**Kick-off memo: heavy handling robot, 150 kg**

Our customers run their own assembly and test lines and repair the machines themselves. They need a six-axis industrial robot arm to carry fixtures and large parts, riding on a track carriage they already own. We plan 1,000 arms a year.

**What it must do**
- Carry 150 kg, with the load's centre 240 mm ahead of the tool face and 270 mm off its axis.
- Reach 2,700 mm from the vertical axis to the wrist centre, in every direction, with no dead sector.
- Turn at 90°/s or more on the first three axes and 150°/s on the wrist. The tool must roll ±300°.
- Return to a pose within ±0.2 mm.
- Enter fixtures: within 300 mm of its centre, the wrist may be 350 mm wide.

**What it must fit**
- Tool face to ISO 9409-1-160-6-M10.
- Carriage top 1,100 × 990 mm, with four M16 threads at 1,010 × 900 mm and a row of six M8 threads at 180 mm pitch along each long side, 954 mm apart.
- Our existing cabinet: 600 V DC drives, 24 V and one RS-422 line. Its cables plug in at the foot.
- Everything bolted to the carriage: 1,650 kg at most.

**Service and surroundings**
- Dust and coolant spray; drives and electrics to IP65.
- If a drive fault runs one of the first three axes past its range at full load and speed, no casting may be damaged. Parts that take the blow may be renewed.
- Two fitters change any motor on site within a shift, and zero each axis with the customer's dial gauge (M12 × 1 nut).

**Cost**
Aim for €24,000 to build the arm without its cabinet. Processes and suppliers are open.

The designer's answer:

## What the load asks of each axis

The payload weighs 150 × 9.81 = 1,472 N. Its centre lies 470 mm ahead of the wrist centre (230 mm of hand plus 240) and 270 mm to the side, so 542 mm away.

- **Wrist:** 1,472 N × 0.542 m = 798 N·m; about 830 with the hand's own weight.
- **Tool roll:** 1,472 × 0.27 = 397 N·m, say 400.
- **Elbow:** with the hand tilted in line, the load is 1.64 m away, so 2,420 N·m; about 3,100 with the wrist.
- **Shoulder:** 2.89 m, so 4,260 N·m from the payload. With the arm's weight I estimate 8,610 N·m.

The link lengths follow from the reach: 350 mm shoulder offset + 1,250 mm link + 1,101 mm from elbow to wrist centre = 2,701 mm.

## Four choices that shape the arm

| Question | Option | Result |
|---|---|---|
| Holding the shoulder | Drive alone | 8,610 ÷ (191 × 0.85) = 53 N·m at the motor, and more than a 7,000 N·m reducer's rating. Needs a special motor and reducer |
| | Coil spring | About 7.4 kJ over 310 mm. At 1.1 J/cm³ that is over 50 kg of wire, before preload |
| | **Gas-loaded oil cylinder** | Slim, adjustable, and its pressure can be read |
| Wrist motors | At the wrist | A 190 mm motor outside the thick cheek, whose face lies 140 mm from the centre, makes the wrist about 467 mm wide |
| | **Behind the elbow** | 312 mm wide, and the motors help to balance the forearm |
| First-axis stop | Fixed buffer | Buffer and peg cover 61°, leaving 299° of turn |
| | **Buffer that trails in a track** | 372° between stops |
| Structure | Welded steel | Plates to cut, fit, weld and stress-relieve for every arm, then the same machining |
| | All aluminium | At equal section the lower arm bends about 170/70 = 2.4 times as far |
| | **Iron to the elbow, aluminium beyond** | Stiff and cheap below, light where weight loads two axes |

The cost aim decides the last row. At 1,000 a year, sand-casting patterns are shared by many arms, and iron is the cheaper metal where mass matters least.

## Balancing the shoulder

The cylinder has a 60 mm bore and a 35 mm rod. Its ring area is 1,865 mm², so 140 bar pulls with 26.1 kN. With the link level the lever is 255 mm, which gives 6.7 kN·m. With the link upright the rod points at the shoulder and gives nothing. The worst case is a link that leans back under an outstretched forearm: there the cylinder pulls the same way as the load, and I estimate 4,300 N·m. That lets the first three axes share one motor frame.

## Motors and reducers

Backlash and shock loads lead me to cycloidal reducers on all axes. The large motors give 36 N·m at standstill and the small ones 11 N·m. I take the gearing as 85% efficient.

| Axis | Holding torque, N·m | At the motor, N·m | Reducer rating, N·m | Ratio | Speed | Motor, rpm |
|---|---|---|---|---|---|---|
| A1 | none | none | 4,900 | 182 | 110°/s | 3,340 |
| A2 | 4,300 | 26 | 7,000 | 191 | 110°/s | 3,500 |
| A3 | 3,100 | 17 | 4,400 | 213 | 100°/s | 3,550 |
| A4 | 830 | 8.2 | 900 | 119 | 170°/s | 3,370 |
| A5 | 830 | 8.1 | 900 | 120, as the case turns | 170°/s | 3,400 |
| A6 | 400 | 5.3 | 600 | 89 | 238°/s | 3,530 |

A1 only accelerates. Its drive is limited to 12,250 N·m so as not to overload the reducer. The cross-roller bearings in A4 and A5 take 2,200 N·m of tilt against an estimated 1,550.

## Three drives through one forearm

Two nested tubes and a shaft run from the motors to the wrist. Mitre gears and toothed belts in the thick cheek carry two of the drives on to the pitch axis. With no wires in the wrist, A6 can roll ±350°.

The 70 mm mitre gears reach π × 0.07 × 3,530/60 = 13 m/s, so they are ground spiral pairs in oil, and bought. The shafts are located at the wrist and float at the motors. One metre of aluminium grows about 0.24 mm more than steel over 20 K, and the bearings have 1 mm of room.

## Stopping a runaway

The buffers are polyurethane, storing 6.7 J/cm³ at 30% squeeze and 40 MPa.

- **A1:** 60 × 38 × 290 mm takes 4.4 kJ with 91 kN.
- **A2:** 130 × 60 × 76 mm takes 4.0 kJ with 182 kN.
- **A3:** 60 × 60 × 42 mm takes 1.0 kJ with 101 kN.

At full speed and reach the payload alone brings 2.9, 2.3 and 0.6 kJ. A faulty drive that keeps pushing at its peak adds 3.0 (12,250 N·m over 0.25 rad), 2.5 and 0.8 kJ. All three buffers are then too small, even without the arm's own mass.

The A2 buffer loads the foot hardest: 182 kN × 0.272 m = 49.5 kN·m. On eight M24 bolts at 468 mm radius, the worst bolt sees 2 × 49.5/(8 × 0.468) = 26 kN, or 75 MPa.

## Pieces, materials and processes

| Pieces | Material | Process and what it asks |
|---|---|---|
| Base, column, link arm | Ductile iron | Sand-cast round cores; draft, 4 mm of stock on most machined faces |
| Forearm, wrist fork, swing housing | Aluminium A356 | Sand-cast, one core each |
| Belt cover, junction boxes | Aluminium A356 | Gravity die-cast; one box shape serves twice |
| Wrist root, roll flange, swing cap | Aluminium 6061-T6 | Turned, drilled |
| Motor plate | Aluminium 6061-T6 | Milled, all pilots in one set-up |
| Flat covers, box lids | Aluminium 5052 | Laser-cut |
| Mounting plate | Steel S355 | Laser-cut, drilled in a jig |
| Pinions, sun gear, centre wheel | 16MnCr5 | Hobbed, case-hardened, ground |
| Wrist shafts | 42CrMo4, 100Cr6, hardened shafting | Turned or sawn, keyed, ground |
| Tool flange | 42CrMo4 | Turned from tempered bar, left bright |
| Balance cylinder | Steel S355; iron piston and gland | Turned, milled, welded; bore honed |

Motors, reducers, mitre gears, belts, bearings, accumulators, buffers and seals are bought.

## Cables up the middle

One motor socket and one data socket sit on two boxes at the foot. The bundle is 51 mm across and rises through a 60 mm tube on the first axis, guarded by 54 mm bushes. Corrugated hoses bridge shoulder and elbow. Each has an end on the joint's axis in a swivel holder, so the cables twist and the hose keeps its shape.

## Building and repairing it

The column goes onto the A1 reducer, then onto the base and plate. Link arm, balance cylinder and forearm follow. The three long wrist shafts go in from the front, then fork, swing housing, belts and covers.

Each large motor comes out with its pinion and has keyed plugs. The outer two wrist motors slide to slacken their belts, which are reached after removing the middle motor. A wrist motor goes back on fresh sealant. The brakes sit in the motors, so arm and tool must be propped before any motor but A1's is taken off. With the link level and no load, the cylinder's 6,700 N·m would lift the arm's 8,610 − 4,260 = 4,350, so before A2's motor comes off, the oil must also be let down through the fill valve.

## Check against the brief

| Target | Verdict |
|---|---|
| 150 kg at the stated offset | Holding torque is met at A2's motor, with 26 of 36 N·m. The wrist reducers' 830 of 900 N·m rests on an estimated hand weight, still to be worked out; the main reducers' tilt ratings must be confirmed by their supplier |
| Reach, every direction | Met: 2,701 mm for 2,700, ±185° |
| Speed | Geared for 100°/s and 170°/s at the slowest axes, but not shown under load: A2's 26 N·m at 3,500 rpm is 9.5 kW from a 4.9 kW motor, whose maker must confirm its torque at speed |
| Tool roll | Met: ±350° for ±300° |
| ±0.2 mm | To be tested |
| Wrist width | Met: 312 of 350 mm, over the zeroing cap and belt cover |
| Tool face | Met: six M10 on a 160 mm circle |
| Carriage | Met: 1,100 × 990 mm plate, M16 holes at 1,010 × 900 mm, rows of six M8 at 180 mm pitch, 954 mm apart |
| Cabinet | 600 V, 24 V and RS-422 plug in at the foot; the customer must confirm the plugs and 69 A peaks |
| 1,650 kg | Met: 1,458 kg with its plate |
| IP65 | To be tested. Bare metal faces would let spray in, so the three large motors have O-rings at their flanges, and the wrist motors and their plate go on with sealant, of a kind that stays soft, as the outer two motors must slide |
| Overrun without damage | Missed, as a faulty drive can keep pushing: the buffers must grow, with the arm's own mass in the sum, and then be tested. With the arm folded and A4 near −70°, the belt cover meets the link arm at 156.5° of A3. A limit of 155° would leave only 1.5° for the overrun, but 18 mm of squeeze at 235 mm radius takes 4.4° after about 1° of free travel. A3's folded limit is therefore 149°: the buffer is used up at 154.4°, 2.1° before the two meet, and the arm folds 6° less |
| Motor change in a shift | To be tested |
| Zeroing gauge | Met: an M12 × 1 thread on all six axes |
| €24,000 | Not costed; served by sand castings, iron below the elbow, shared motor frames and bought gears. Quotes must be added up before release |

If the cylinder loses its gas, the shoulder's 8,610 N·m exceeds the motor's continuous 5,850, so its gauge needs regular reading. An automatic stop for that case is missed. Before release, a pressure switch must also stop the arm and close the brakes, and A2's brake must be shown to hold 8,610/191 = 45 N·m. Still to be worked out are the switch's place on the cylinder, the way of its lead through the column and down the first axis, where the 51 mm bundle nearly fills the 54 mm bushes, and an input for it in the existing cabinet, which the customer must name. The model doesn't have the switch yet.

These points stay open:
- Some heavy places in the castings are fed through thinner walls and need checking for porosity; the foundry must work out feeders or chills.
- The spacing of the dowel pairs must be inspected.
- The RS-422 line relies on its driver's own surge protection; the resolver board needs a suppressor.

design.py (build123d, millimetres) builds the pieces and their assembly, and ends with product, the parts list, where each made piece names the folder of its shop programs. Its other words: bodies: what moves as one, the first standing still; joins: how the copies of a body hold; joints: a tree, each at 0 in the pose drawn; stops: copies that meet at the end of a range; loops: pins that close a linkage; couples: gears, screws, belts and cables; followers: pushed along until they touch; cables: drawn only; order: each copy with the way it comes from, and how far; show: about six seconds of the product at work; stands: false if it is held, hung or bolted down; mounted: what a wall, door or bench holds; pushed: stays until it is moved on; yearly: how many are made in a year; spec: the ratings, loads, sizes and flows of such a product; drives: what moves each axis; tools: tool points with their payload. Part 1 of 6:

FILE: design.py
"""Six-axis industrial robot, 150 kg payload and 2,700 mm reach, on its mounting plate."""
import math
from bisect import bisect
from collections import namedtuple
from functools import cache
from itertools import accumulate

from build123d import *


# ---------------------------------------------------------------- axes and pose
A2_X, A2_Z = -350, 750
LINK_LENGTH = 1250
A3_Z = 55  # the elbow axis lies above the forearm's
FOREARM_LENGTH = 1100
HAND_LENGTH = 230
POSE = {"A1": -60, "A2": -79, "A3": 111, "A4": -32, "A5": 90, "A6": 0}
LIMITS = {"A1": (-185, 185), "A2": (-146, 0), "A3": (-119, 149), "A4": (-350, 350), "A5": (-125, 125), "A6": (-350, 350)}
LINK_LEAN, ELBOW_DROP = POSE["A2"] + 90, POSE["A3"] - 90
CENTRE, SHOULDER, LINK_TOP, ELBOW = (0, 0), (A2_X, A2_Z), (0, LINK_LENGTH), (0, A3_Z)

# ---------------------------------------------------------------- fits and standard parts
STOCK = 4  # on cast faces that are machined
DRAFT = 2
SLOPE = math.tan(math.radians(DRAFT))
PRESS, RING_FIT, SLIP = 0.02, 0.01, -0.05  # on the shaft: under a hub, under a small bearing's ring (k5), and in a pilot
SHRINK = 0.001  # of the bore, for a hub that is put on warm beside a bearing on the same seat
LEAD_IN = 0.5
PITCH = {3: 0.5, 4: 0.7, 5: 0.8, 6: 1, 8: 1.25, 10: 1.5, 12: 1.75, 16: 2, 18: 1.5, 20: 2.5, 24: 3}
CLEAR = {3: 3.4, 4: 4.5, 5: 5.5, 6: 6.6, 8: 9, 10: 11, 12: 13.5, 16: 17.5, 24: 25}
HEAD = {3: 5.5, 4: 7, 5: 8.5, 6: 10, 8: 13, 10: 16, 12: 18, 16: 24}
SOCKET = {3: 2.5, 4: 3, 5: 4, 6: 5, 8: 6, 10: 8, 12: 10, 16: 14}
WASHER = {8: (16, 8.4, 1.6), 10: (20, 10.5, 2), 24: (44, 25, 4)}  # ISO 7089
Bearing = namedtuple("Bearing", "bore d width")
B6003, B6004, B6006, B6009 = Bearing(17, 35, 10), Bearing(20, 42, 12), Bearing(30, 55, 13), Bearing(45, 75, 16)
B61912, B61818, HK1816, HK3016 = Bearing(60, 85, 13), Bearing(90, 115, 13), Bearing(18, 24, 16), Bearing(30, 37, 16)
GE40, GE40_BALL, GE40_OUTER_WIDTH = Bearing(40, 62, 28), 53, 22
TUBE_SEAL, PINION_SEAL = Bearing(70, 90, 10), Bearing(35, 47, 7)  # DIN 3760
A5_SEAL, A6_SEAL, CROSS_SEAL, PITCH_SEAL, INPUT_SEAL = Bearing(30, 47, 7), Bearing(18, 30, 7), Bearing(25, 35, 7), Bearing(18, 24, 3), Bearing(50, 65, 8)
Clip = namedtuple("Clip", "seat groove thickness slot breadth")
BORE_CLIP = {35: Clip(35, 37, 1.5, 1.6, 3.4), 42: Clip(42, 44.5, 1.75, 1.85, 4.1), 55: Clip(55, 58, 2, 2.15, 5)}  # DIN 472
CUP_CLIP = Clip(85, 87, 2.5, 2.65, 3.4)  # flat-wire ring SB 85
SHAFT_CLIP = {17: Clip(17, 16.2, 1, 1.1, 2.3), 30: Clip(30, 28.6, 1.5, 1.6, 3.5)}  # DIN 471
PIN_CLIP = Clip(5, 3.2, 0.6, 0.65, 1.9)  # DIN 6799
Key = namedtuple("Key", "width height length sunk")  # DIN 6885 A
LOW_KEY = Key(5, 3, 16, 1.9)  # DIN 6885-3, for tubes
SMALL_KEY, LONG_KEY, LARGE_KEY = Key(5, 5, 16, 3), Key(5, 5, 32, 3), Key(8, 7, 20, 4)
DOWEL_D, DOWEL_LENGTH = 8, 20
PULL_DOWEL_LENGTH, PULL_THREAD = 28, (5, 8)  # ISO 8735
FLOAT = 1  # behind the outer ring of a floating bearing
WAYS = {"+X": (1, 0, 0), "-X": (-1, 0, 0), "+Y": (0, 1, 0), "-Y": (0, -1, 0), "+Z": (0, 0, 1), "-Z": (0, 0, -1)}
UP = (Align.CENTER, Align.CENTER, Align.MIN)


# ---------------------------------------------------------------- places and patterns
def polar(radius, angle, about=CENTRE):
    return about[0] + radius * math.cos(math.radians(angle)), about[1] + radius * math.sin(math.radians(angle))


def ring(radius, count, first=0, about=CENTRE):
    return [polar(radius, first + 360 * k / count, about) for k in range(count)]


def corners(width, height, about=CENTRE):
    return [(about[0] + i * width / 2, about[1] + j * height / 2) for i, j in ((1, 1), (-1, 1), (-1, -1), (1, -1))]


def facing(way, level, point=CENTRE):
    """The plane that looks along way, at that level of its axis; point gives the other two coordinates."""
    origin = list(point)
    origin.insert("XYZ".index(way[1]), level)
    return Plane(tuple(origin), x_dir=WAYS["+Y" if way[1] == "X" else "+X"], z_dir=WAYS[way])


def on(way, level, point=CENTRE, spin=0):
    return facing(way, level, point).location * Rot(0, 0, spin)


# ---------------------------------------------------------------- machined features
# kind: drill and thread go through; tap and ream are blind; seat is a fitting bore; recess a plain one; point ends in a twist drill's; spot clears a face; groove takes a circlip.
# above: metal that stands over the level; cored: the opening that is there before the cut.
Cut = namedtuple("Cut", "kind way level points d depth above cored", defaults=(0, 0, 0))


def half_section(points):
    return Face(Wire.make_polygon([(r, 0, z) for r, z in points]))


def cut_shape(cut):
    r, top = cut.d / 2, cut.above
    if cut.kind == "tap":
        core, bottom = r - PITCH[cut.d] / 2, -cut.depth - 2 * PITCH[cut.d]
        wall = [(r, top), (r, -cut.depth), (core, -cut.depth), (core, bottom), (0, bottom - core * math.tan(math.radians(20)))]
    elif cut.kind == "ream":
        wall = [(r, top), (r, -cut.depth), (r - 0.1, -cut.depth), (r - 0.1, -cut.depth - 1), (0, -cut.depth - 1 - r * math.tan(math.radians(20)))]
    elif cut.kind == "point":
        wall = [(r, top), (r, -cut.depth), (0, -cut.depth - r * math.tan(math.radians(31)))]
    elif cut.kind == "seat":
        wall = [(r + LEAD_IN, 0), (r, -LEAD_IN), (r, -cut.depth), (0, -cut.depth)]
    else:
        wall = [(r, top), (r, -cut.depth), (0, -cut.depth)]
    return Solid.revolve(half_section([(0, top), *wall]), 360, Axis.Z)


def machine(cuts):
    """Takes the named faces, bores and holes out of the part that is being built."""
    add([place * tool for cut in cuts.values() for tool in [cut_shape(cut)] for place in over(cut)], mode=Mode.SUBTRACT)


def over(cut, height=0):
    """The places of what goes into a cut's holes."""
    return [on(cut.way, cut.level, p) * Pos(0, 0, height) for p in cut.points]


def clip_groove(way, face, point, clip):
    """The groove for the circlip that lies on a bearing's face."""
    return Cut("groove", way, face + sum(WAYS[way]) * clip.slot, [point], clip.groove, clip.slot, cored=clip.seat)


def rod(d, start, end, way="+Z", point=CENTRE):
    return Solid.make_cylinder(d / 2, abs(end - start), facing(way, start, point))


def boss(d, root, top, way, point=CENTRE, draft=DRAFT):
    """A cast boss, d across at its top."""
    height = abs(top - root)
    return Solid.make_cone(d / 2 + height * math.tan(math.radians(draft)), d / 2, height, facing(way, root, point))


def pad(width, height, radius, root, top, way, point=CENTRE, draft=DRAFT):
    """A cast pad with round corners, of that size at its top."""
    grow = abs(top - root) * math.tan(math.radians(draft))
    return Solid.make_loft([facing(way, level, point) * rounded(corners(width + 2 * g, height + 2 * g), radius + g).outer_wire() for level, g in ((root, grow), (top, 0))], True)


def block(x, y, z):
    return Solid.make_box(x[1] - x[0], y[1] - y[0], z[1] - z[0], Plane((x[0], y[0], z[0])))


def flask(width, height, way, parting, reach, point=CENTRE):
    """A box, of that size at the parting, with draft to both sides of it."""
    less = 2 * reach * math.tan(math.radians(1.1))
    low, middle, high = ([(x, y, k * reach) for x, y in corners(width - abs(k) * less, height - abs(k) * less)] for k in (-1, 0, 1))
    sides = [(middle[k - 1], middle[k], end[k], end[k - 1]) for end in (low, high) for k in range(4)]
    return facing(way, parting, point) * Solid(Shell([Face(Wire.make_polygon(points)) for points in (low, high, *sides)])).fix()


def rounded(points, radius):
    face = Face(Wire.make_polygon(points))
    return face.fillet_2d(radius, face.vertices()) if radius else face


def lobe(a, ra, b, rb):
    """Two circles and the tangents between them."""
    heading = math.degrees(math.atan2(b[1] - a[1], b[0] - a[0]))
    turn = math.degrees(math.acos((ra - rb) / math.dist(a, b)))
    first = [polar(ra, heading + t, a) for t in (turn, 180, -turn)]
    second = [polar(rb, heading + t, b) for t in (-turn, 0, turn)]
    return Face(Wire([Edge.make_three_point_arc(*first), Edge.make_line(first[2], second[0]), Edge.make_three_point_arc(*second), Edge.make_line(second[2], first[0])]))


def sector(inner, outer, start, end, radius=0, grow=0):
    """A part of a ring, between two angles, and larger by grow all round."""
    sides = [(r, math.degrees(math.asin(grow / r)), sense) for r, sense in ((inner - grow, -1), (outer + grow, 1))]
    near, far = (Edge.make_three_point_arc(*(polar(r, a) for a in (start - more, (start + end) / 2, end + more)[::sense])) for r, more, sense in sides)
    face = Face(Wire([far, Edge.make_line(far @ 1, near @ 0), near, Edge.make_line(near @ 1, far @ 0)]))
    return face.fillet_2d(radius, face.vertices()) if radius else face


def wrapped(circles):
    """The outline round circles of (centre, radius), listed anticlockwise."""
    normals = [math.degrees(math.atan2(b[1] - a[1], b[0] - a[0]) - math.acos((ra - rb) / math.dist(a, b))) for (a, ra), (b, rb) in zip(circles, [*circles[1:], circles[0]])]
    arcs = [Edge.make_three_point_arc(*(polar(r, normals[k - 1] + t * ((normals[k] - normals[k - 1]) % 360), c) for t in (0, 0.5, 1))) for k, (c, r) in enumerate(circles)]
    return Face(Wire([edge for k, arc in enumerate(arcs) for edge in (Edge.make_line(arcs[k - 1] @ 1, arc @ 0), arc)]))


def across(face, y0, y1):
    """An outline in x and z, drawn out from y0 to y1."""
    return Solid.extrude(facing("-Y", y0) * face, (0, y1 - y0, 0))


def ear(a, ra, b, rb, root, top, draft=DRAFT, behind=0):
    """A cast lobe that rises along y. If its root lies on the parting, it runs out so far behind it."""
    grow = abs(top - root) * math.tan(math.radians(draft))
    levels = [(root - math.copysign(behind, top - root), grow - 0.6 * behind)] * bool(behind) + [(root, grow), (top, 0)]
    return Solid.make_loft([facing("-Y", y) * lobe(a, ra + g, b, rb + g).outer_wire() for y, g in levels], True)


def spun(points, way="+Z", point=CENTRE):
    place = on(way, 0, point, 100)
    return Solid.revolve(place * half_section(points), 360, place.z_axis)


# ---------------------------------------------------------------- flowing bodies
def even(rows, count):
    """Rows of numbers at even steps, on curves that pass through the given ones and never overshoot them."""
    steps = [math.hypot(b[0] - a[0], sum(abs(v - u) for u, v in zip(a[1:], b[1:])) * 2 / len(a)) for a, b in zip(rows, rows[1:])]
    rates = [[(v - u) / h for u, v in zip(a, b)] for a, b, h in zip(rows, rows[1:], steps)]
    slopes = [rates[0], *([2 * p * q / (p + q) if p * q > 0 else 0 for p, q in zip(a, b)] for a, b in zip(rates, rates[1:])), rates[-1]]
    out = []
    for i in range(count):
        s, k = i * sum(steps) / (count - 1), 0
        while k < len(steps) - 1 and s > steps[k]:
            s, k = s - steps[k], k + 1
        t, h = s / steps[k], steps[k]
        out.append([(1 + 2 * t) * (1 - t) ** 2 * a + t * (1 - t) ** 2 * h * p + t * t * (3 - 2 * t) * b + t * t * (t - 1) * h * q for a, b, p, q in zip(rows[k], rows[k + 1], slopes[k], slopes[k + 1])])
    return out


def section(x, y0, y1, high, power):
    """An outline across x, y0 to y1 wide and high to each side of the parting. power: 2 an ellipse, 6 nearly square."""
    y, half, lean, edges = (y0 + y1) / 2, (y1 - y0) / 2, SLOPE * high, []
    turns = [k * math.pi / 400 for k in range(401)]
    rise = [math.sin(t) ** (2 / power) if 0 < k < 400 else 0 for k, t in enumerate(turns)]
    for top in (high, -high):
        fine = [Vector(x, y + (half - lean * r) * math.copysign(abs(math.cos(t)) ** (2 / power), math.cos(t)), top * r) for t, r in zip(turns, rise)]
        run = [0, *accumulate((b - a).length for a, b in zip(fine, fine[1:]))]
        spots = [(bisect(run, s := run[-1] * k / 12) - 1, s) for k in range(1, 12)]
        points = [fine[0], *(fine[i] + (fine[i + 1] - fine[i]) * ((s - run[i]) / (run[i + 1] - run[i])) for i, s in spots), fine[-1]]
        ways = [Vector(0, -lean, way * top).normalized() * (run[-1] / 12) for way in (1, -1)]
        edges.append(Edge.make_spline(points, ways, parameters=list(range(13)), scale=False))
    return Wire(edges)


def beam(rows, wall=0, at=Plane.XY):
    """A smooth solid along x through rows of (x, y0, y1, high, power), or the room inside its wall."""
    return Solid.make_loft([at * section(x, y0 + wall, y1 - wall, high - wall, power) for x, y0, y1, high, power in even(rows, 30)])


def inset(outline, amounts):
    """The points of an anticlockwise outline, each moved inward by its amount."""
    out = []
    for k, (p, amount) in enumerate(zip(outline, amounts)):
        a, b, c = (Vector(*q[:2]) for q in (outline[k - 1], p, outline[(k + 1) % len(outline)]))
        along = ((b - a).normalized() + (c - b).normalized()).normalized()
        out.append((p[0] - along.Y * amount, p[1] + along.X * amount))
    return out


def hill(contours):
    """A smooth solid through closed contours of (y, points in x and z)."""
    return Solid.make_loft([Wire([Edge.make_spline([Vector(x, y, z) for x, z in points], periodic=True, parameters=spacing(contours[0][1]))]) for y, points in contours])


def spacing(points):
    return [0, *accumulate(math.dist(a, b) for a, b in zip(points, [*points[1:], points[0]]))]


def back_to_back(first, second, parting):
    """Two halves, closed into one solid at their parting."""
    return Solid(Shell([f for half in (first, second) for f in half.faces() if f.geom_type != GeomType.PLANE or abs(f.center().Y - parting) > 0.01])).fix()


def cushion(outline, parting, top, wall=0):
    """Rises along y from an outline of (x, z, edge) with draft, and rolls in by edge to a flat top."""
    turns = [math.radians(10 * k) for k in range(9)]
    steps = [((top - parting) * math.sin(t) / math.sin(turns[-1]), ((1 - math.cos(t)) / (1 - math.cos(turns[-1]))) ** 2) for t in turns]
    return hill([(parting + rise, inset(outline, [wall + SLOPE * abs(rise) + p[2] * roll for p in outline])) for rise, roll in steps])


def pillow(outline, y0, parting, y1, wall=0):
    return back_to_back(cushion(outline, parting, y0 + wall, wall), cushion(outline, parting, y1 - wall, wall), parting)


# ---------------------------------------------------------------- turned and toothed shapes
# Steps of (diameter, z at which it ends) from z = 0, their chamfers, and grooves
Turned = namedtuple("Turned", "outside inside edge mouth grooves", defaults=((), LEAD_IN, LEAD_IN, ()))
Groove = namedtuple("Groove", "start width top bottom")  # from the diameter top to the diameter bottom


def stepped(steps, edge, side):
    """The line of a row of steps in radius and z, with a chamfer on each corner that stands out. side: 1 outside, -1 in a bore."""
    line, start = [], 0
    for k, (d, end) in enumerate(steps):
        drops = [side * (d - steps[j][0]) / 2 if 0 <= j < len(steps) else edge for j in (k - 1, k + 1)]
        first, last = ((edge if drop > edge + 0.45 else drop) if drop > 0.2 and d else 0 for drop in drops)
        line += [(d / 2 - side * first, start), (d / 2, start + first), (d / 2, end - last), (d / 2 - side * last, end)]
        start = end
    return list(dict.fromkeys(line))


def length_of(shape):
    return shape.outside[-1][1]


def turned_section(shape):
    return half_section(stepped(shape.outside, shape.edge, 1) + stepped(shape.inside or [(0, length_of(shape))], shape.mouth, -1)[::-1])


def groove_for(clip, face, side=1):
    """On that side of the face that the circlip holds."""
    return Groove(face - clip.slot * (side < 0), clip.slot, clip.seat, clip.groove)


def groove_room(groove):
    return spun(corners(abs(groove.top - groove.bottom), groove.width, (groove.top / 2, groove.start + groove.width / 2)))


def keyseat(d, z, key=SMALL_KEY):
    reach = (key.length - key.width) / 2
    return Solid.extrude(facing("+X", d / 2 - key.sunk, (0, z)) * lobe((0, -reach), key.width / 2, (0, reach), key.width / 2), (key.height, 0, 0))


def keyway_top(d, key=SMALL_KEY):
    return d / 2 + key.height - key.sunk + 0.3


def keyway(d, start, end, key=SMALL_KEY):
    return block((0, keyway_top(d, key)), (-key.width / 2, key.width / 2), (start, end))


BACKLASH = 0.12


def half_tooth(module, teeth, radius):
    """Half the angle that a 20 degree involute tooth covers at that radius."""
    base = module * teeth / 2 * math.cos(math.radians(20))
    roll = math.acos(min(base / radius, 1))
    return math.degrees((math.pi / 2 - BACKLASH / module) / teeth + math.tan(math.radians(20)) - math.radians(20) - math.tan(roll) + roll)


def gear_outline(module, teeth, first=0):
    """A spur gear with a tooth at the angle first."""
    pitch = module * teeth / 2
    root, tip = pitch - 1.25 * module, pitch + module
    foot = max(root, pitch * math.cos(math.radians(20)))
    edges = []
    for k in range(teeth):
        middle = first + 360 * k / teeth
        at = lambda r, side: polar(r, middle + side * half_tooth(module, teeth, r))
        for side in (-1, 1):
            edges.append(Edge.make_three_point_arc(at(foot, side), at((foot + tip) / 2, side), at(tip, side)))
            if foot > root:
                edges.append(Edge.make_line(at(root, side), at(foot, side)))
        edges += [Edge.make_line(at(tip, -1), at(tip, 1)), Edge.make_line(at(root, 1), polar(root, middle + 360 / teeth - half_tooth(module, teeth, root)))]
    return Face(Wire(edges))


def tooth_gaps(module, teeth, start, end):
    rim = Face(Wire.make_circle(module * (teeth / 2 + 2)), [gear_outline(module, teeth).outer_wire()])
    return Solid.extrude(Pos(0, 0, start) * rim, (0, 0, end - start))


def tip_d(module, teeth):
    return module * (teeth + 2)


# ---------------------------------------------------------------- bought drives
# Two-stage cycloidal reducers, along z from the carrier's face. Screw rings: radius, count, thread
Reducer = namedtuple("Reducer", "flange_d carrier_screws case_d case_screws length pin_circle pins pin_d throw module sun planet bore crank_d clock")
RV1 = Reducer(590, (278, 20, 16), 410, (187, 20, 16), 144, 162, 46, 12, 2.5, 2.5, 48, 36, 76, 56, POSE["A1"])
RV2 = Reducer(350, (157, 24, 16), 390, (178, 20, 16), 170, 155, 56, 9, 2, 2, 17, 58, 44, 60, -LINK_LEAN)
RV3 = Reducer(384, (177, 20, 12), 320, (146, 20, 12), 130, 128, 54, 8, 1.6, 1.5, 17, 67, 36, 50, ELBOW_DROP)
RV_FLANGE, RV_RECESS, RV_CASE_START, RV_BEARING = 22, 27, 40, 22
PLANET_Z = (5, 25)
# Servo motors, along z from the flange's face
Motor = namedtuple("Motor", "square spigot bolt_circle screw flange notch body length cap stator rotor")
MAIN_MOTOR = Motor(190, 180, 215, 12, 18, 62, 205, 260, 156, 160, 96)
WRIST_MOTOR = Motor(155, 130, 165, 10, 14, 42, 165, 190, 120, 108, 64)
MOTOR_SHAFT, PINION_SHANK, PINION_SUNK = 30, 25, 40
MOTOR_LABEL, MOTOR_LABEL_Z = (32, 34), 48
Plug = namedtuple("Plug", "thread pitch d length")
MAIN_PLUG, WRIST_PLUG, RESOLVER_PLUG = Plug(40, 1.5, 46, 80), Plug(23, 1, 27, 45), Plug(17, 1, 22, 45)
MOTOR_TRAVEL = 3.5  # each way: the A4 and A5 motors slide in to take their belts, and are levered out to tension them
MOTOR_SEAL_CORD, MOTOR_SEAL_D, MOTOR_SEAL_DEPTH = 2, MAIN_MOTOR.spigot + 5.4, 1.5  # an O-ring round the spigot
# Hollow cycloidal reducers of the three wrist axes, along z from the output's face
# Rated torque and tilting moment in N m. The payload, 240 ahead of the flange and 270 beside it, asks at most 830 and 1,550 of the large size, and 400 and 600 of the small one.
WristReducer = namedtuple("WristReducer", "torque tilt body_d length race_d roller screws kilos")
LARGE_WR, SMALL_WR = WristReducer(900, 2200, 178, 68, 148, 8, ring(97, 12, 15), (4.6, 6.7, 0.6)), WristReducer(600, 1200, 156, 58, 130, 6, ring(93, 12, 15), (3.6, 4.4, 0.5))
WR = {"A4": LARGE_WR, "A5": LARGE_WR, "A6": SMALL_WR}
WR_OUTPUT_D, WR_FLANGE_D, WR_MOUTH, WR_BORE, WR_SLEEVE_D, WR_FLANGE = 130, 208, 52, 45, 58, (11, 29)
WR_OUTPUT_SCREWS, WR_DOWELS = ring(54, 10, 18), ring(55, 2)  # each ring of screws carries the peak torque by friction alone
WR_INNER_SCREWS, WR_SLEEVE_Z, WR_KEY_Z = ring(41, 12, 15), 14, 40
WRIST_RATIO = {"A4": 119, "A5": 119, "A6": 89}
WR_THREAD, WR_COLLAR_END, WR_GAUGE_Z = 20, 88, sum(WR_FLANGE) / 2
# The end stops of A1, A2 and A3 take an overrun at rated load, speed and reach in polyurethane of 70 Shore D, which stores 6.7 J/cm3 at 30% and 40 MPa
A1_BLOCK = (60, 38)  # 290 long: 4.4 kJ over 87 mm, with 91 kN
A2_BLOCK, BUFFER_PLATE_T, A2_TAB, A2_TAB_SCREWS = (130, 60, 76), 8, 36, ring(16, 2, 90, (-22, 0))  # 4 kJ over 39 mm, with 182 kN
A3_BLOCK, A3_TAB, A3_TAB_SCREW = (60, 60, 42), 26, -16  # its abutment keeps it square, so one screw holds it
# Zeroing gauges: a dial gauge on the cartridge presses the sprung pin onto the next link, and finds the bottom of its notch: at A2 = -90, A3 = 90 and 0 for the others
SHORT_REACH, LONG_REACH, FEELER_D, FEELER_GAP = 45, 76, 5, 3  # from the cartridge's seat to the notched face; the pin rests clear of that
NOTCH_DEPTH, NOTCH_LENGTH, NOTCH_ROOT = 2, 12, 0.1
CARTRIDGE_THREAD, CARTRIDGE_SUNK, SPRING_ROOM = 10, 11, (8, 24)
GAUGE_BLOCK, GAUGE_SCREWS = (56, 36, 12), 40


def screw_ring(screws, about=CENTRE):
    return ring(screws[0], screws[1], 180 / screws[1], about)


def motor_screws(motor, about):
    return ring(motor.bolt_circle / 2, 4, 45, about)


def gauge_seat(way, level, point, through, above=STOCK, spin=0):
    """The face and the two threads for a zeroing gauge's block, and the way for its pin through the link."""
    room = SPRING_ROOM[1] - GAUGE_BLOCK[2]
    return {"gauge face": Cut("spot", way, level, [point], 68, above=above), "gauge screws": Cut("tap", way, level, ring(GAUGE_SCREWS / 2, 2, spin, point), 5, 13),
            "gauge spring": Cut("recess", way, level, [point], SPRING_ROOM[0], room), "gauge guide": Cut("ream", way, level - sum(WAYS[way]) * room, [point], FEELER_D, through - room)}


def gauge_holes(axis, level, point, through, spin=0):
    """The same holes, drilled from above in a jig: the spring stands in the drill's point."""
    _, screws, spring, guide = gauge_seat("+Z", level, point, through, spin=spin).values()
    return {f"{axis} gauge screws": screws, f"{axis} gauge spring": spring._replace(kind="point", depth=spring.depth - 0.35), f"{axis} gauge guide": guide}


def notch(place):
    """The zeroing notch, along the x of a place on a face."""
    with BuildPart() as part:
        with BuildSketch(Plane.XY.offset(NOTCH_DEPTH)):
            SlotCenterToCenter(NOTCH_LENGTH, 4 * NOTCH_DEPTH + NOTCH_ROOT)
        extrude(amount=-2 * NOTCH_DEPTH, taper=45)
    return place * part.part


# Harness: a corrugated hose bridges the shoulder and the elbow. It ends on the joint's axis in a holder that lets it swivel, so it keeps its shape and the cables twist in it
HOSE_D, PORT_D, HOLDER_FLANGE, HOLDER_NECK, HOLDER_STEP, HOLDER_SCREWS = 54.5, 50, (88, 7), (64, 45), 22, ring(37, 4, 45)


def holder_seat(level, point, wall, above=STOCK):
    return {"holder face": Cut("spot", "+Y", level, [point], HOLDER_FLANGE[0] + 10, above=above), "harness port": Cut("recess", "+Y", level, [point], PORT_D, wall),
            "holder screws": Cut("tap", "+Y", level, [(point[0] + x, point[1] + z) for x, z in HOLDER_SCREWS], 5, 13)}


# ---------------------------------------------------------------- plate and base
PLATE_SIZE, PLATE_T = (1100, 990), 25
FOOT_R, FOOT_FLAT, FOOT_T = 495, 454, 35
BASE_TOP, BASE_SEAT_Z, BASE_SEAT_T, TRACK_Z = 285, 150, 28, 245
BASE_SECTION = [(0, -STOCK), (FOOT_R, -STOCK), (FOOT_R - 1, 28), (FOOT_R - 6, 33), (455, FOOT_T), (448, 42), (447, 72), (443, 75), (405, BASE_TOP - 3), (402, BASE_TOP), (386, BASE_TOP), (384, 251), (382, TRACK_Z + STOCK),
                (318, TRACK_Z + STOCK), (316, 251), (315, 262), (302, 262), (300, 236), (224, BASE_SEAT_Z + 9), (200, BASE_SEAT_Z + 9), (195, BASE_SEAT_Z + STOCK), (0, BASE_SEAT_Z + STOCK)]
BASE_HOLLOW = [(0, -60), (428, -60), (433, -STOCK), (432, 70), (403, 226), (396, 233), (313, 233), (228, 146), (214, BASE_SEAT_Z - BASE_SEAT_T - STOCK), (31, BASE_SEAT_Z - BASE_SEAT_T - STOCK),
               (29, 200), (0, 200)]
ANCHORS = [polar(468, quarter + side * 9) for quarter in (45, 135, 225, 315) for side in (-1, 1)]
BASE_PINS = ring(466, 2)
# The column's peg pushes the trailing stop along a milled track and squeezes it against one of two gates, so that A1 turns ten degrees more than once round
PEG_R, PEG_D, PEG_SUNK, PEG_HEAD = 350, 40, 44, (42, 36)
TRACK, TRACK_CORNER, TRACK_PLAY, SHOE_T, SHOE_HEIGHT = (312, 388), 8.5, 0.2, 20, 40
STOP_HALF, GATE_ANGLE, GATE_LENGTH, GATE_POSTS = 27, 63.5, 12, ((303, 325), (375, 394))  # degrees, and the radii of the posts between which the peg passes
STOP_SWING = GATE_ANGLE - STOP_HALF
BRACKET, BRACKET_AT, BRACKET_Z, BRACKET_HOLES = (184, 96), (0, 432), (247, 281), [(x, 456) for x in (-50, 0, 50)]  # takes the user's range switches
BOX_FACE, BOX_SIZE, BOX_WALL = 452, (150, 130, 70), 5
BOXES = [(-80, 178), (80, 178)]
# The boxes' pad runs right into the cone. Its side walls, rounded into its roof and floor, carry the cone's load past the room behind the hand holes
BOX_PAD, PAD_SIDE, PAD_ROOM_DEPTH, PAD_ROOM_Z, PAD_ROOM_R = (110, 316), 12, 90, (82, 232), 25
BOX_PORT, BOX_PORT_D, BOX_SCREWS, HAND_HOLE_D = (0, -26), 56, corners(116, 60), 112  # each box covers a hand hole, and its cable grip reaches into it
OIL_DRAIN, DRAIN_OUTLET, PAD_WALL = (0, 120), (BOXES[1][0], 98), 20  # a hose leads the A1 oil out under the resolver box
A1_GAUGE_R, A1_GAUGE_ANGLE, A1_NOTCH_Z = 398, -68, BASE_TOP + 1
A1_GAUGE = polar(A1_GAUGE_R, A1_GAUGE_ANGLE)
A1_NOTCH = on("+Z", A1_NOTCH_Z, A1_GAUGE, A1_GAUGE_ANGLE)
PLATE_CUTS = {"anchor threads": Cut("thread", "+Z", PLATE_T, ANCHORS, 24, PLATE_T), "locating pins": Cut("drill", "+Z", PLATE_T, BASE_PINS, 20, PLATE_T)}
CARRIAGE_HOLES = corners(PLATE_SIZE[0] - 90, PLATE_SIZE[1] - 90)
EDGE_HOLES, EDGE_COUNTERSINK = [p for k in (1, 3, 5) for p in corners(180 * k, PLATE_SIZE[1] - 36)], 18  # for the carriage's rows of ISO 10642 M8
BASE_CUTS = {
    "sole": Cut("spot", "-Z", 0, [CENTRE], 2 * FOOT_R + 10, above=STOCK, cored=850),
    "screw face": Cut("spot", "-Z", BASE_SEAT_Z - BASE_SEAT_T, [CENTRE], 450, above=STOCK, cored=50),
    "locating pins": Cut("ream", "-Z", 0, BASE_PINS, 20, 28),
    "reducer rim": Cut("spot", "+Z", BASE_SEAT_Z + 5, [CENTRE], RV1.case_d + 24, above=STOCK, cored=380),
    "reducer seat": Cut("seat", "+Z", BASE_SEAT_Z + 5, [CENTRE], RV1.case_d, 5, cored=50),
    "tube bore": Cut("seat", "-Z", BASE_SEAT_Z - BASE_SEAT_T, [CENTRE], 72, BASE_SEAT_T + STOCK, cored=54),
    "reducer screws": Cut("drill", "+Z", BASE_SEAT_Z, screw_ring(RV1.case_screws), CLEAR[16], BASE_SEAT_T),
    "reducer dowel": Cut("ream", "+Z", BASE_SEAT_Z, [(RV1.case_screws[0], 0)], DOWEL_D, 11),
    "oil drain": Cut("thread", "-Z", BASE_SEAT_Z - BASE_SEAT_T, [OIL_DRAIN], 18, BASE_SEAT_T + STOCK),
    "anchor faces": Cut("spot", "+Z", FOOT_T - 3, ANCHORS, 56, above=64),  # room for a 36 mm socket
    "anchor holes": Cut("drill", "-Z", 0, ANCHORS, CLEAR[24], FOOT_T + 1),
    "bracket threads": Cut("tap", "+Z", BRACKET_Z[1], BRACKET_HOLES, 12, 18),
    "notch face": Cut("spot", "+Z", A1_NOTCH_Z, [A1_GAUGE], 28, above=STOCK),
    "box faces": Cut("spot", "+X", BOX_FACE, BOXES, 216, above=14),
    "hand holes": Cut("recess", "+X", BOX_FACE, BOXES, HAND_HOLE_D, PAD_WALL + 1),
    "drain outlet": Cut("thread", "+X", BOX_FACE, [DRAIN_OUTLET], 18, PAD_WALL),
    "box screws": Cut("tap", "+X", BOX_FACE, [(y + u, z + v) for y, z in BOXES for u, v in BOX_SCREWS], 6, 12),
    "earth screw": Cut("tap", "+X", BOX_FACE, [(BOXES[0][0], 92)], 8, 12),
}


def track_outline():
    return sector(*TRACK, 90 - GATE_ANGLE, 90 + GATE_ANGLE, TRACK_CORNER)


def gate_post(inner, outer, middle):
    """With draft, and with stock on its ends."""
    half = GATE_LENGTH / 2 + 0.7
    return Solid.make_loft([Pos(0, 0, z) * sector(inner - g, outer + g, middle - half - g / 5, middle + half + g / 5, 3 + g).outer_wire() for z, g in ((TRACK_Z, 1), (BASE_TOP - 1, 0))], True)


@cache
def base_outside():
    with BuildPart() as part:
        revolve(half_section(BASE_SECTION), Axis.Z)
        add(pad(1100, 2 * FOOT_FLAT - 20, 10, -STOCK, 300, "+Z"), mode=Mode.INTERSECT)
        add([boss(30, 20, 68, "+Z", (x * 0.99, y), 10) for x, y in BASE_PINS])
        lumps = [pad(*BOX_PAD, 12, 30, 248, "+Z", (BOX_FACE + STOCK - BOX_PAD[0] / 2, 0), 1.5), pad(*BRACKET, 30, *BRACKET_Z, "+Z", BRACKET_AT)]
        add([lump - spun([(0, 0), (444, 0), (396, BASE_TOP), (0, BASE_TOP)]) for lump in lumps])
        add([gate_post(*radii, 90 + side * (GATE_ANGLE + GATE_LENGTH / 2)) for radii in GATE_POSTS for side in (-1, 1)])
        add(boss(18, BASE_TOP - 34, A1_NOTCH_Z + STOCK, "+Z", A1_GAUGE))
    return part.part


@cache
def base_room():
    front, width, (floor, roof) = BOX_FACE - PAD_WALL, BOX_PAD[1] - 2 * PAD_SIDE, PAD_ROOM_Z
    with BuildPart() as part:
        add(pad(PAD_ROOM_DEPTH, width, 14, floor, roof, "+Z", (front - PAD_ROOM_DEPTH / 2, 0), 0))
        add(pad(width, roof - floor, PAD_ROOM_R, front - PAD_ROOM_DEPTH, front, "+X", (0, (floor + roof) / 2), 0), mode=Mode.INTERSECT)
        add(spun(BASE_HOLLOW))
        add([rod(78, -STOCK, 150, "+Z", p) for p in ANCHORS], mode=Mode.SUBTRACT)
    return part.part


def make_base():
    with BuildPart() as part:
        add(base_outside())
        add(base_room(), mode=Mode.SUBTRACT)
        extrude(Pos(0, 0, TRACK_Z) * track_outline(), amount=BASE_TOP + 1 - TRACK_Z, dir=(0, 0, 1), mode=Mode.SUBTRACT)
        machine(BASE_CUTS)
        add(notch(A1_NOTCH), mode=Mode.SUBTRACT)
    return part.part


def make_mounting_plate():
    with BuildPart() as part:
        with BuildSketch():
            RectangleRounded(*PLATE_SIZE, 15)
        extrude(amount=PLATE_T)
        with Locations(*CARRIAGE_HOLES):
            Hole(CLEAR[16] / 2)
        with Locations(*((*p, PLATE_T) for p in EDGE_HOLES)):
            CounterSinkHole(CLEAR[8] / 2, EDGE_COUNTERSINK / 2, counter_sink_angle=90)
        machine(PLATE_CUTS)
    return part.part


# ---------------------------------------------------------------- rotating column
DECK_Z, DECK_R, COLUMN_WALL = 290, 420, 11
RV1_Z = BASE_SEAT_Z + RV1.length
A1_PINION, A1_WHEEL = 21, 111
A1_MOTOR, A1_MOTOR_Z = (RV1.module * (A1_PINION + A1_WHEEL) / 2, 0), 358
GEAR_ROOF_Z, BACK_FACER = 328, 8
A1_MOTOR_STEPS = {"A1 motor face": (248, A1_MOTOR_Z), "A1 motor seal": (MOTOR_SEAL_D, A1_MOTOR_Z - MOTOR_SEAL_DEPTH)}
RV2_Y, SHOULDER_WALL_Y, A2_MOTOR_Y = -30, -66, -78
COLUMN_RIGHT, COLUMN_LEFT = 130, -250
# The trunk's contours in x and z: at the parting, at y = -135, at y = -195 and on the flat of the left side
TRUNK = [
    ((50, 190), (50, 195), (50, 200), (50, 205)),
    ((420, 235), (405, 238), (385, 240), (350, 245)),
    ((500, 350), (483, 352), (458, 355), (415, 360)),
    ((492, 480), (472, 478), (448, 476), (408, 474)),
    ((462, 610), (440, 603), (418, 596), (385, 580)),
    ((400, 672), (388, 658), (372, 645), (345, 622)),
    ((295, 706), (288, 690), (278, 672), (260, 644)),
    ((165, 748), (155, 729), (140, 705), (130, 656)),
    ((47, 803), (30, 785), (10, 752), (30, 662)),
    ((-65, 868), (-85, 848), (-90, 792), (-25, 662)),
    ((-172, 932), (-195, 903), (-160, 795), (-60, 657)),
    ((-286, 989), (-298, 940), (-215, 778), (-90, 644)),
    ((-414, 989), (-400, 937), (-262, 750), (-112, 626)),
    ((-525, 925), (-487, 887), (-300, 715), (-130, 603)),
    ((-589, 814), (-537, 800), (-330, 675), (-145, 578)),
    ((-589, 686), (-537, 700), (-350, 630), (-157, 550)),
    ((-525, 575), (-487, 613), (-358, 580), (-168, 520)),
    ((-450, 513), (-420, 535), (-350, 520), (-178, 480)),
    ((-392, 448), (-365, 455), (-325, 455), (-185, 430)),
    ((-364, 380), (-336, 380), (-292, 380), (-185, 370)),
    ((-368, 300), (-330, 300), (-275, 300), (-180, 300)),
    ((-340, 220), (-310, 222), (-260, 225), (-160, 230)),
]
MOTOR_POCKET = [*(polar(178, a, SHOULDER) for a in range(90, 211, 30)), (-446, 590), (-350, 554), (-200, 552), (-108, 578), (-88, 660), (-126, 779), (-212, 884)]
DRUM_WINDOW = (-63, 4)  # between these angles the pocket opens into the trunk, and the shoulder's drum ends bluntly
MOTOR_HATCH = [(55, -112), (305, -112), (311, 0), (305, 103), (55, 103), (49, 0)]
FORK_RIBS, FORK_RIB_Z, FORK_RIB_Y = (-50, 102), (457, 630), -268  # take the fork-lift pockets for transport
HATCH = [(292, 335), (432, 335), (420, 500), (384, 652), (296, 640)]
HATCH_SCREWS = [(312, 360), (410, 360), (402, 490), (372, 622), (314, 614), (310, 490)]
HATCH_Y = -258
A2_STOP_R, A2_STOP_LEAD, A2_STOP_GAP, A2_SETBACK, A2_SEAT_Y = 272, 34, 19.5, 96, (56, COLUMN_RIGHT + 2)
# Each A2 buffer lies on a tangent to the lug's circle: the angle at which this touches, and its heading toward the lug
A2_STOPS = [(angle, angle - side * 90) for limit, side in zip(LIMITS["A2"], (-1, 1)) for angle in [180 + limit + A2_STOP_LEAD + side * A2_STOP_GAP]]
BALANCER_PIVOT, BALANCER_FACE_Y, BALANCER_Y, BALANCER_ARM = (465, 570), 228, 255, 268
HARNESS_PORT, HARNESS_PORT_Y = (-130, 400), COLUMN_RIGHT + 2
OIL_FILLER = (-118, 0)  # reached through the shoulder motor's pocket
LONG_SEAT = LONG_REACH - GAUGE_BLOCK[2]
A1_GAUGE_Z, A2_GAUGE, A2_GAUGE_Z = A1_NOTCH_Z + LONG_SEAT, (A2_X, 36), A2_Z + RV2.case_d / 2 + LONG_SEAT
NICHE_X, NICHE_WIDTH, NICHE_BACK = 160, 124, -326  # in the cable gallery, round the A1 gauge
# The gauges' faces, each milled with the side of a cutter that comes along y: its way, the level of its tip, its reach, and the x and z of its run
SIDE_CUTTER = 20
GAUGE_FACES = {"A1 gauge face": ("-Y", NICHE_BACK - 8, 76, (NICHE_X - 48, NICHE_X + 32), A1_GAUGE_Z), "A2 gauge face": ("+Y", 14, 50, (A2_X + 48, A2_X - 48), A2_GAUGE_Z)}
RATING_PLATE, RATING_PLATE_AT, SERIAL_PLATE, SERIAL_PLATE_Z = (88, 76, 1), (226, 558), (76, 15, 1), 612


def by_buffer(stop, along, out):
    """A point by an A2 buffer: from its abutment toward the lug, and from its middle outward."""
    angle, heading = stop
    return polar(along - A2_SETBACK, heading, polar(A2_STOP_R + out, angle, SHOULDER))


def buffer_pocket(stop):
    """With room for the block to bulge."""
    return rounded([by_buffer(stop, *p) for p in ((0, -42), (180, -33), (180, 50), (0, 50))], SIDE_CUTTER / 2 + 0.5)


COLUMN_CUTS = {
    "deck": Cut("spot", "-Z", DECK_Z, [(40, 0)], 960, above=STOCK, cored=280),
    "A1 seat": Cut("seat", "-Z", DECK_Z, [CENTRE], RV1.flange_d, RV1_Z - DECK_Z, cored=280),
    "gear room": Cut("recess", "-Z", RV1_Z, [CENTRE], 296, GEAR_ROOF_Z - RV1_Z, cored=284),
    "gear roof": Cut("spot", "-Z", GEAR_ROOF_Z, [CENTRE], 262, above=STOCK, cored=70),
    "A1 motor pilot": Cut("recess", "-Z", RV1_Z, [A1_MOTOR], MAIN_MOTOR.spigot, A1_MOTOR_Z + STOCK - RV1_Z, cored=168),
    "sun bearing": Cut("seat", "-Z", GEAR_ROOF_Z, [CENTRE], B61818.d, B61818.width, cored=70),
    "ring relief": Cut("recess", "-Z", GEAR_ROOF_Z + B61818.width, [CENTRE], 107, 2, cored=70),
    "tube seal": Cut("seat", "-Z", GEAR_ROOF_Z + B61818.width + 2, [CENTRE], TUBE_SEAL.d, TUBE_SEAL.width, cored=70),
    "oil filler": Cut("thread", "-Z", GEAR_ROOF_Z, [OIL_FILLER], 18, 17),
    "A1 screws": Cut("tap", "-Z", RV1_Z, screw_ring(RV1.carrier_screws), 16, 27),
    "A1 dowel": Cut("ream", "-Z", RV1_Z, [(RV1.carrier_screws[0], 0)], DOWEL_D, 11),
    "A1 motor screws": Cut("thread", "-Z", RV1_Z, motor_screws(MAIN_MOTOR, A1_MOTOR), 12, A1_MOTOR_Z + STOCK - RV1_Z),
    "stop peg": Cut("seat", "-Z", DECK_Z, [(0, -PEG_R)], PEG_D, PEG_SUNK + 1),
    "A2 motor face": Cut("spot", "-Y", A2_MOTOR_Y, [SHOULDER], 280, above=STOCK, cored=160),
    "A2 motor seal": Cut("recess", "-Y", A2_MOTOR_Y, [SHOULDER], MOTOR_SEAL_D, MOTOR_SEAL_DEPTH, cored=160),
    "A2 motor pilot": Cut("seat", "-Y", A2_MOTOR_Y + MOTOR_SEAL_DEPTH, [SHOULDER], MAIN_MOTOR.spigot, 6.5, cored=160),
    "A2 motor screws": Cut("tap", "-Y", A2_MOTOR_Y, motor_screws(MAIN_MOTOR, SHOULDER), 12, 26),
    "A2 screw faces": Cut("spot", "-Y", SHOULDER_WALL_Y, screw_ring(RV2.carrier_screws, SHOULDER), 28, above=STOCK),
    "rib faces": Cut("spot", "-Y", FORK_RIB_Y + 2, [(x, z) for x in FORK_RIBS for z in FORK_RIB_Z], 32, above=2),
    "rib threads": Cut("tap", "-Y", FORK_RIB_Y + 2, [(x, z) for x in FORK_RIBS for z in FORK_RIB_Z], 16, 17),
    "hatch screws": Cut("tap", "-Y", HATCH_Y, HATCH_SCREWS, 6, 12),
    "A2 oil plugs": Cut("thread", "-Y", A2_MOTOR_Y, [polar(116, a, SHOULDER) for a in (110, 250)], 18, RV2_Y + 5 + STOCK - A2_MOTOR_Y),
    **gauge_holes("A1", A1_GAUGE_Z, A1_GAUGE, A1_GAUGE_Z - DECK_Z - 19, A1_GAUGE_ANGLE + 90),
    "A1 pin way": Cut("recess", "-Z", DECK_Z, [A1_GAUGE], 8, 20),
    **gauge_holes("A2", A2_GAUGE_Z, A2_GAUGE, 38),
    "A2 rim": Cut("spot", "+Y", RV2_Y + 5, [SHOULDER], RV2.flange_d + 12, above=STOCK, cored=160),
    "A2 seat": Cut("seat", "+Y", RV2_Y + 5, [SHOULDER], RV2.flange_d, 5, cored=160),
    "A2 screws": Cut("drill", "+Y", RV2_Y, screw_ring(RV2.carrier_screws, SHOULDER), CLEAR[16], RV2_Y - SHOULDER_WALL_Y),
    "A2 dowel": Cut("ream", "+Y", RV2_Y, [polar(RV2.carrier_screws[0], 0, SHOULDER)], DOWEL_D, 11),
    "buffer faces": Cut("spot", "+Y", A2_SEAT_Y[1], [by_buffer(stop, -A2_TAB / 2, 0) for stop in A2_STOPS], 90, above=STOCK),
    "buffer screws": Cut("tap", "+Y", A2_SEAT_Y[1], [by_buffer(stop, *p) for stop in A2_STOPS for p in A2_TAB_SCREWS], 8, 15),
    **holder_seat(HARNESS_PORT_Y, HARNESS_PORT, 22),
    "pivot face": Cut("spot", "+Y", BALANCER_FACE_Y, [BALANCER_PIVOT], 100, above=STOCK),
    "pivot bore": Cut("seat", "+Y", BALANCER_FACE_Y, [BALANCER_PIVOT], GE40.bore, 56, cored=28),
}


def hatch_outline(grow=0):
    return rounded(inset(HATCH, [-1.4 * grow] * len(HATCH)), 30 + grow)


def trunk(wall=0):
    widest, *left = zip(*TRUNK)
    shrunk = lambda points, by: [v for p in inset(points, [by] * len(points)) for v in p]
    sides = ([[y, *shrunk(widest, wall + by)] for y, by in ((0, 0), (45, 1.5), (90 - wall, 3.2), (118 - wall, 7), (COLUMN_RIGHT - wall, 15))],
             [[y, *shrunk(widest, wall + by)] for y, by in ((0, 0), (-40, 1.5), (wall - 85, 4))] + [[y + wall, *shrunk(points, wall)] for y, points in zip((-135, -195, COLUMN_LEFT), left)])
    return back_to_back(*(hill([(row[0], list(zip(row[1::2], row[2::2]))) for row in even(rows, count)]) for rows, count in zip(sides, (14, 24))), 0)


def skirt(wall=0):
    """The raised cable gallery round the left half of the deck."""
    drum = spun([(0, DECK_Z + 5), (398 - wall, DECK_Z + 5), (391 - wall, 414 - wall), (382 - wall, 423 - wall), (100, 444 - wall), (0, 444 - wall)])
    return drum & Solid.extrude(Face(Wire.make_polygon([(-300 + wall, -20, 200), (-235 + wall, -420, 200), (278 - wall, -420, 200), (292 - wall, -20, 200)])), (0, 0, 300))


def niche(wall=0):
    return pad(NICHE_WIDTH + 2 * wall, 120 + 2 * wall, 10 + wall, -DECK_R, NICHE_BACK + wall, "+Y", (NICHE_X, A1_GAUGE_Z + STOCK + 60), 1.2)


@cache
def column_outside():
    with BuildPart() as part:
        add(spun([(0, 260), (DECK_R, 260), (DECK_R, DECK_Z + 12), (DECK_R - 6, DECK_Z + 17), (320, DECK_Z + 24), (298, DECK_Z + 44), (60, DECK_Z + 60), (0, DECK_Z + 60)]))
        add(skirt())
        add(trunk())
        add([ear((x, 400), 24, (x, FORK_RIB_Z[1]), 24, -235, FORK_RIB_Y, 12) for x in FORK_RIBS])
        add(Solid.make_loft([facing("-Y", y) * hatch_outline(grow).outer_wire() for y, grow in ((-120, 5), (HATCH_Y - STOCK, 1))], True))
        add(niche(), mode=Mode.SUBTRACT)
        add(pad(62, 60, 8, -340, -DECK_R, "-Y", (A1_GAUGE[0], A1_GAUGE_Z - 30)) & rod(2 * DECK_R - 3, DECK_Z + 2, 400))
        add(flask(70, 40, "+Y", 0, 60, (A2_X, A2_GAUGE_Z + STOCK - 20)))
        add(boss(HOLDER_FLANGE[0] + 2, COLUMN_RIGHT - 5, HARNESS_PORT_Y + STOCK, "+Y", HARNESS_PORT, 20))
        add([ear(by_buffer(stop, -22, 0), 38, by_buffer(stop, -110, -46), 34, 0, A2_SEAT_Y[1] + STOCK, behind=30) for stop in A2_STOPS])
        add(spun([(0, -60), (30, -60), (58, 0), (54, COLUMN_RIGHT), (42, BALANCER_FACE_Y + STOCK), (0, BALANCER_FACE_Y + STOCK)], "+Y", BALANCER_PIVOT))
        add(block((-700, 700), (-500, 500), (100, DECK_Z - STOCK)), mode=Mode.SUBTRACT)
    return part.part

@cache
def column_room():
    """The hollow, with its openings carried on out of the casting."""
    with BuildPart() as part:
        add(trunk(COLUMN_WALL))
        add(skirt(COLUMN_WALL))
        add(spun([(0, 100), (600, 100), (600, DECK_Z + 15), (312, DECK_Z + 15), (296, DECK_Z + 42), (260, DECK_Z + 42), (246, DECK_Z + 22), (172, DECK_Z + 22), (158, GEAR_ROOF_Z + 16),
                  (85, GEAR_ROOF_Z + 16), (70, A1_MOTOR_Z + STOCK), (0, A1_MOTOR_Z + STOCK)]), mode=Mode.SUBTRACT)
        add([pad(204, 204, 50, DECK_Z, A1_MOTOR_Z + STOCK, "+Z", A1_MOTOR), boss(2 * PEG_D, DECK_Z, DECK_Z + PEG_SUNK + 10, "+Z", (0, -PEG_R))], mode=Mode.SUBTRACT)
        drum = rod(484, -300, 200, "+Y", SHOULDER) - across(Pos(*SHOULDER) * sector(210, 250, *DRUM_WINDOW), -310, SHOULDER_WALL_Y - 2)
        add([drum, rod(96, 100, 200, "+Y", BALANCER_PIVOT), rod(HOLDER_FLANGE[0] + 4, 112, 200, "+Y", HARNESS_PORT), niche(COLUMN_WALL)], mode=Mode.SUBTRACT)
        add([across(lobe(by_buffer(stop, -24, -8), 45, by_buffer(stop, A2_SETBACK, -8), 45), A2_SEAT_Y[0] - COLUMN_WALL, 200) for stop in A2_STOPS], mode=Mode.SUBTRACT)
        add(hill([(SHOULDER_WALL_Y - 2, MOTOR_POCKET), (-280, inset(MOTOR_POCKET, [5] * len(MOTOR_POCKET)))]))
        add(Solid.extrude(Pos(0, 0, 420) * rounded(MOTOR_HATCH, 42), (0, 0, 450)))
        add(ear((360, 400), 32, (344, 575), 20, -200, -300))
        add([rod(78, 200, 400), rod(286, 200, GEAR_ROOF_Z - STOCK), rod(170, 200, 400, "+Z", A1_MOTOR)])
        add(spun([(0, RV2_Y + 5 + STOCK), (214, RV2_Y + 5 + STOCK), (222, RV2_Y + 18), (222, COLUMN_RIGHT - 5), (219, 200), (0, 200)], "+Y", SHOULDER))
        add(boss(256, -60, A2_MOTOR_Y - STOCK, "-Y", SHOULDER), mode=Mode.SUBTRACT)
        add(rod(170, -100, 0, "+Y", SHOULDER))
        add(spun([(0, 90), (30, 90), (28, 152), (16, 160), (13, 280), (0, 280)], "+Y", BALANCER_PIVOT))
    return part.part


def make_column():
    with BuildPart() as part:
        add(column_outside())
        add(column_room(), mode=Mode.SUBTRACT)
        for d, z in A1_MOTOR_STEPS.values():
            add(rod(d, z, z + BACK_FACER, "+Z", A1_MOTOR), mode=Mode.SUBTRACT)
        add(across(hatch_outline(3), HATCH_Y - STOCK - 1, HATCH_Y), mode=Mode.SUBTRACT)
        add([across(buffer_pocket(stop), A2_SEAT_Y[0], A2_SEAT_Y[1] + 2 * STOCK) for stop in A2_STOPS], mode=Mode.SUBTRACT)
        for way, level, reach, (x0, x1), z in GAUGE_FACES.values():
            with BuildSketch(facing(way, level, ((x0 + x1) / 2, z + SIDE_CUTTER / 2))):
                SlotCenterToCenter(abs(x1 - x0), SIDE_CUTTER)
            extrude(amount=reach, mode=Mode.SUBTRACT)
        machine(COLUMN_CUTS)
    return part.part


# ---------------------------------------------------------------- link arm, about the shoulder axis
LINK_INNER, LINK_PARTING, LINK_OUTER, LINK_WALL = 152, BALANCER_FACE_Y + STOCK, 304, 11
RV3_Y = 105
LINK_A2_Y, LINK_A3_Y, LINK_FLOOR = RV2_Y + RV2.length, RV3_Y + RV3.length, (46, 30)
A3_HEADS_Y = LINK_A3_Y + 19  # sunk under the harness
LINK_OUTLINE = [*((*polar(217, a), 6) for a in range(180, 391, 30)), (152, 230, 26), (137, 430, 38), (136, 730, 38), (138, 980, 32), (156, 1130, 10),
                *((*polar(184, a, LINK_TOP), 6) for a in range(0, 181, 30)), (-158, 1130, 10), (-136, 980, 36), (-156, 690, 55), (-188, 370, 55), (-208, 150, 20)]
LINK_HOLLOW = [(-20, 232, 20), (90, 236, 20), (122, 290, 24), (125, 360, 28), (124, 430, 32), (123, 730, 32), (123, 850, 30), (124, 960, 28), (95, 1040, 20), (0, 1050, 10), (-92, 1040, 20), (-123, 960, 32),
               (-127, 850, 40), (-143, 690, 48), (-175, 370, 48), (-176, 275, 36), (-130, 228, 20)]
LINK_CORNERS = [((-160, 176), (-130, 265)), ((115, 200), (78, 265)), ((109, 1078), (80, 1000)), ((-109, 1078), (-80, 1010))]  # the hollow reaches in beside the hubs
BALANCER_ANGLE = math.degrees(math.atan2(BALANCER_PIVOT[1] - A2_Z, BALANCER_PIVOT[0] - A2_X))
BALANCER_EYE = polar(BALANCER_ARM, BALANCER_ANGLE)  # in line with the cylinder when the link arm is upright
A3_STOP_R, A3_STOP_LEAD = 235, 12
A2_LUG, A3_LUG = polar(A2_STOP_R, 90 + A2_STOP_LEAD), polar(A3_STOP_R, A3_STOP_LEAD - 90, LINK_TOP)
A2_LUG_FACES, A2_LUG_Y = ((252, 30), (302, 42)), 68  # radius and half width: the faces lie flat on the buffers at half their stroke
A3_LUG_FACES, A3_LUG_Y = ((215, 13), (270, 36)), 112
LINK_PAD, LINK_BOSS, LINK_CORE_HOLE = (4, 938), (4, 812), (0, 860)
A3_GAUGE_R, A3_GAUGE_ANGLE, A3_NOTCH_Y = 284, -102, LINK_INNER - 6
A3_NOTCH_AT = polar(A3_GAUGE_R, A3_GAUGE_ANGLE, LINK_TOP)
A3_NOTCH = on("-Y", A3_NOTCH_Y, A3_NOTCH_AT, A3_GAUGE_ANGLE)
CABLE_SLOT, CABLE_SLOT_Y = (104, 24), 278  # the cables lie side by side on their way into the elbow's hub
LINK_COVER_Y = LINK_OUTER - STOCK
SHOULDER_COVER_SCREWS, ELBOW_COVER_SCREWS = ring(203, 6), ring(169, 6)
CAP_BORE, LINK_EARTH = 100, polar(RV2.case_screws[0], 36)
LINK_CUTS = {
    "A2 rim": Cut("spot", "-Y", LINK_A2_Y - 5, [CENTRE], 430, above=STOCK),
    "A2 seat": Cut("seat", "-Y", LINK_A2_Y - 5, [CENTRE], RV2.case_d, 5),
    "A2 screws": Cut("drill", "-Y", LINK_A2_Y, screw_ring(RV2.case_screws), CLEAR[16], LINK_FLOOR[0] + STOCK),
    "A2 dowel": Cut("ream", "-Y", LINK_A2_Y, [(RV2.case_screws[0], 0)], DOWEL_D, 11),
    "A3 rim": Cut("spot", "-Y", LINK_A3_Y - 5, [LINK_TOP], RV3.case_d + 11, above=STOCK),
    "A3 seat": Cut("seat", "-Y", LINK_A3_Y - 5, [LINK_TOP], RV3.case_d, 5),
    "A3 screws": Cut("drill", "-Y", LINK_A3_Y, screw_ring(RV3.case_screws, LINK_TOP), CLEAR[12], LINK_FLOOR[1] + STOCK),
    "A3 dowel": Cut("ream", "-Y", LINK_A3_Y, [polar(RV3.case_screws[0], 0, LINK_TOP)], DOWEL_D, 11),
    "notch face": Cut("spot", "-Y", A3_NOTCH_Y, [A3_NOTCH_AT], 28, above=STOCK),
    "accessory thread": Cut("tap", "-Y", LINK_INNER - 10, [LINK_BOSS], 10, 13),  # for the user's own supply lines
    "shoulder cover face": Cut("spot", "+Y", LINK_COVER_Y, [CENTRE], 428, above=STOCK, cored=380),
    "elbow cover face": Cut("spot", "+Y", LINK_COVER_Y, [LINK_TOP], 360, above=STOCK, cored=310),
    "cover screws": Cut("tap", "+Y", LINK_COVER_Y, SHOULDER_COVER_SCREWS + [(x, z + LINK_LENGTH) for x, z in ELBOW_COVER_SCREWS], 6, 12),
    "A2 screw faces": Cut("spot", "+Y", LINK_A2_Y + LINK_FLOOR[0], screw_ring(RV2.case_screws), 28, above=STOCK),
    "A3 screw faces": Cut("spot", "+Y", A3_HEADS_Y, screw_ring(RV3.case_screws, LINK_TOP), 22, above=15),
    "earth face": Cut("spot", "+Y", LINK_A2_Y + LINK_FLOOR[0], [LINK_EARTH], 22, above=STOCK),
    "earth screw": Cut("tap", "+Y", LINK_A2_Y + LINK_FLOOR[0], [LINK_EARTH], 8, 12),
    "A2 plug faces": Cut("spot", "+Y", LINK_A2_Y + 18, ring(110, 2, 90), 28, above=STOCK),
    "A2 oil plugs": Cut("thread", "+Y", LINK_A2_Y + 18, ring(110, 2, 90), 18, 18),
    "A3 plug faces": Cut("spot", "+Y", LINK_A3_Y + 18, ring(90, 2, 0, LINK_TOP), 28, above=STOCK),
    "A3 oil plugs": Cut("thread", "+Y", LINK_A3_Y + 18, ring(90, 2, 0, LINK_TOP), 18, 18),
    "cap face": Cut("spot", "+Y", LINK_OUTER - 2, [LINK_CORE_HOLE], 116, above=2, cored=90),
    "cap bore": Cut("seat", "+Y", LINK_OUTER - 2, [LINK_CORE_HOLE], CAP_BORE, 14, cored=90),
    "pin face": Cut("spot", "+Y", BALANCER_FACE_Y, [BALANCER_EYE], 96, above=STOCK + 2),
    "pin bore": Cut("seat", "+Y", BALANCER_FACE_Y, [BALANCER_EYE], GE40.bore, 56),
}


def stop_lug(faces, tip, angle, about):
    """With draft, and flared toward the hub at its root."""
    (inner, narrow), (outer, wide) = faces

    def outline(y, flare):
        g = SLOPE * (y - tip) * (y <= LINK_PARTING)
        points = [(inner - g - flare, -narrow - g - flare), (outer + g, -wide - g), (outer + g, wide + g), (inner - g - flare, narrow + g + flare)]
        return facing("-Y", y, about) * Rot(0, 0, angle) * rounded(points, 6 + g).outer_wire()
    return Solid.make_loft([outline(*level) for level in ((LINK_PARTING + 10, 0), (LINK_PARTING, 15), (LINK_INNER + 1, 15), (LINK_INNER - 5, 4), (LINK_INNER - 12, 0), (tip, 0))], True)
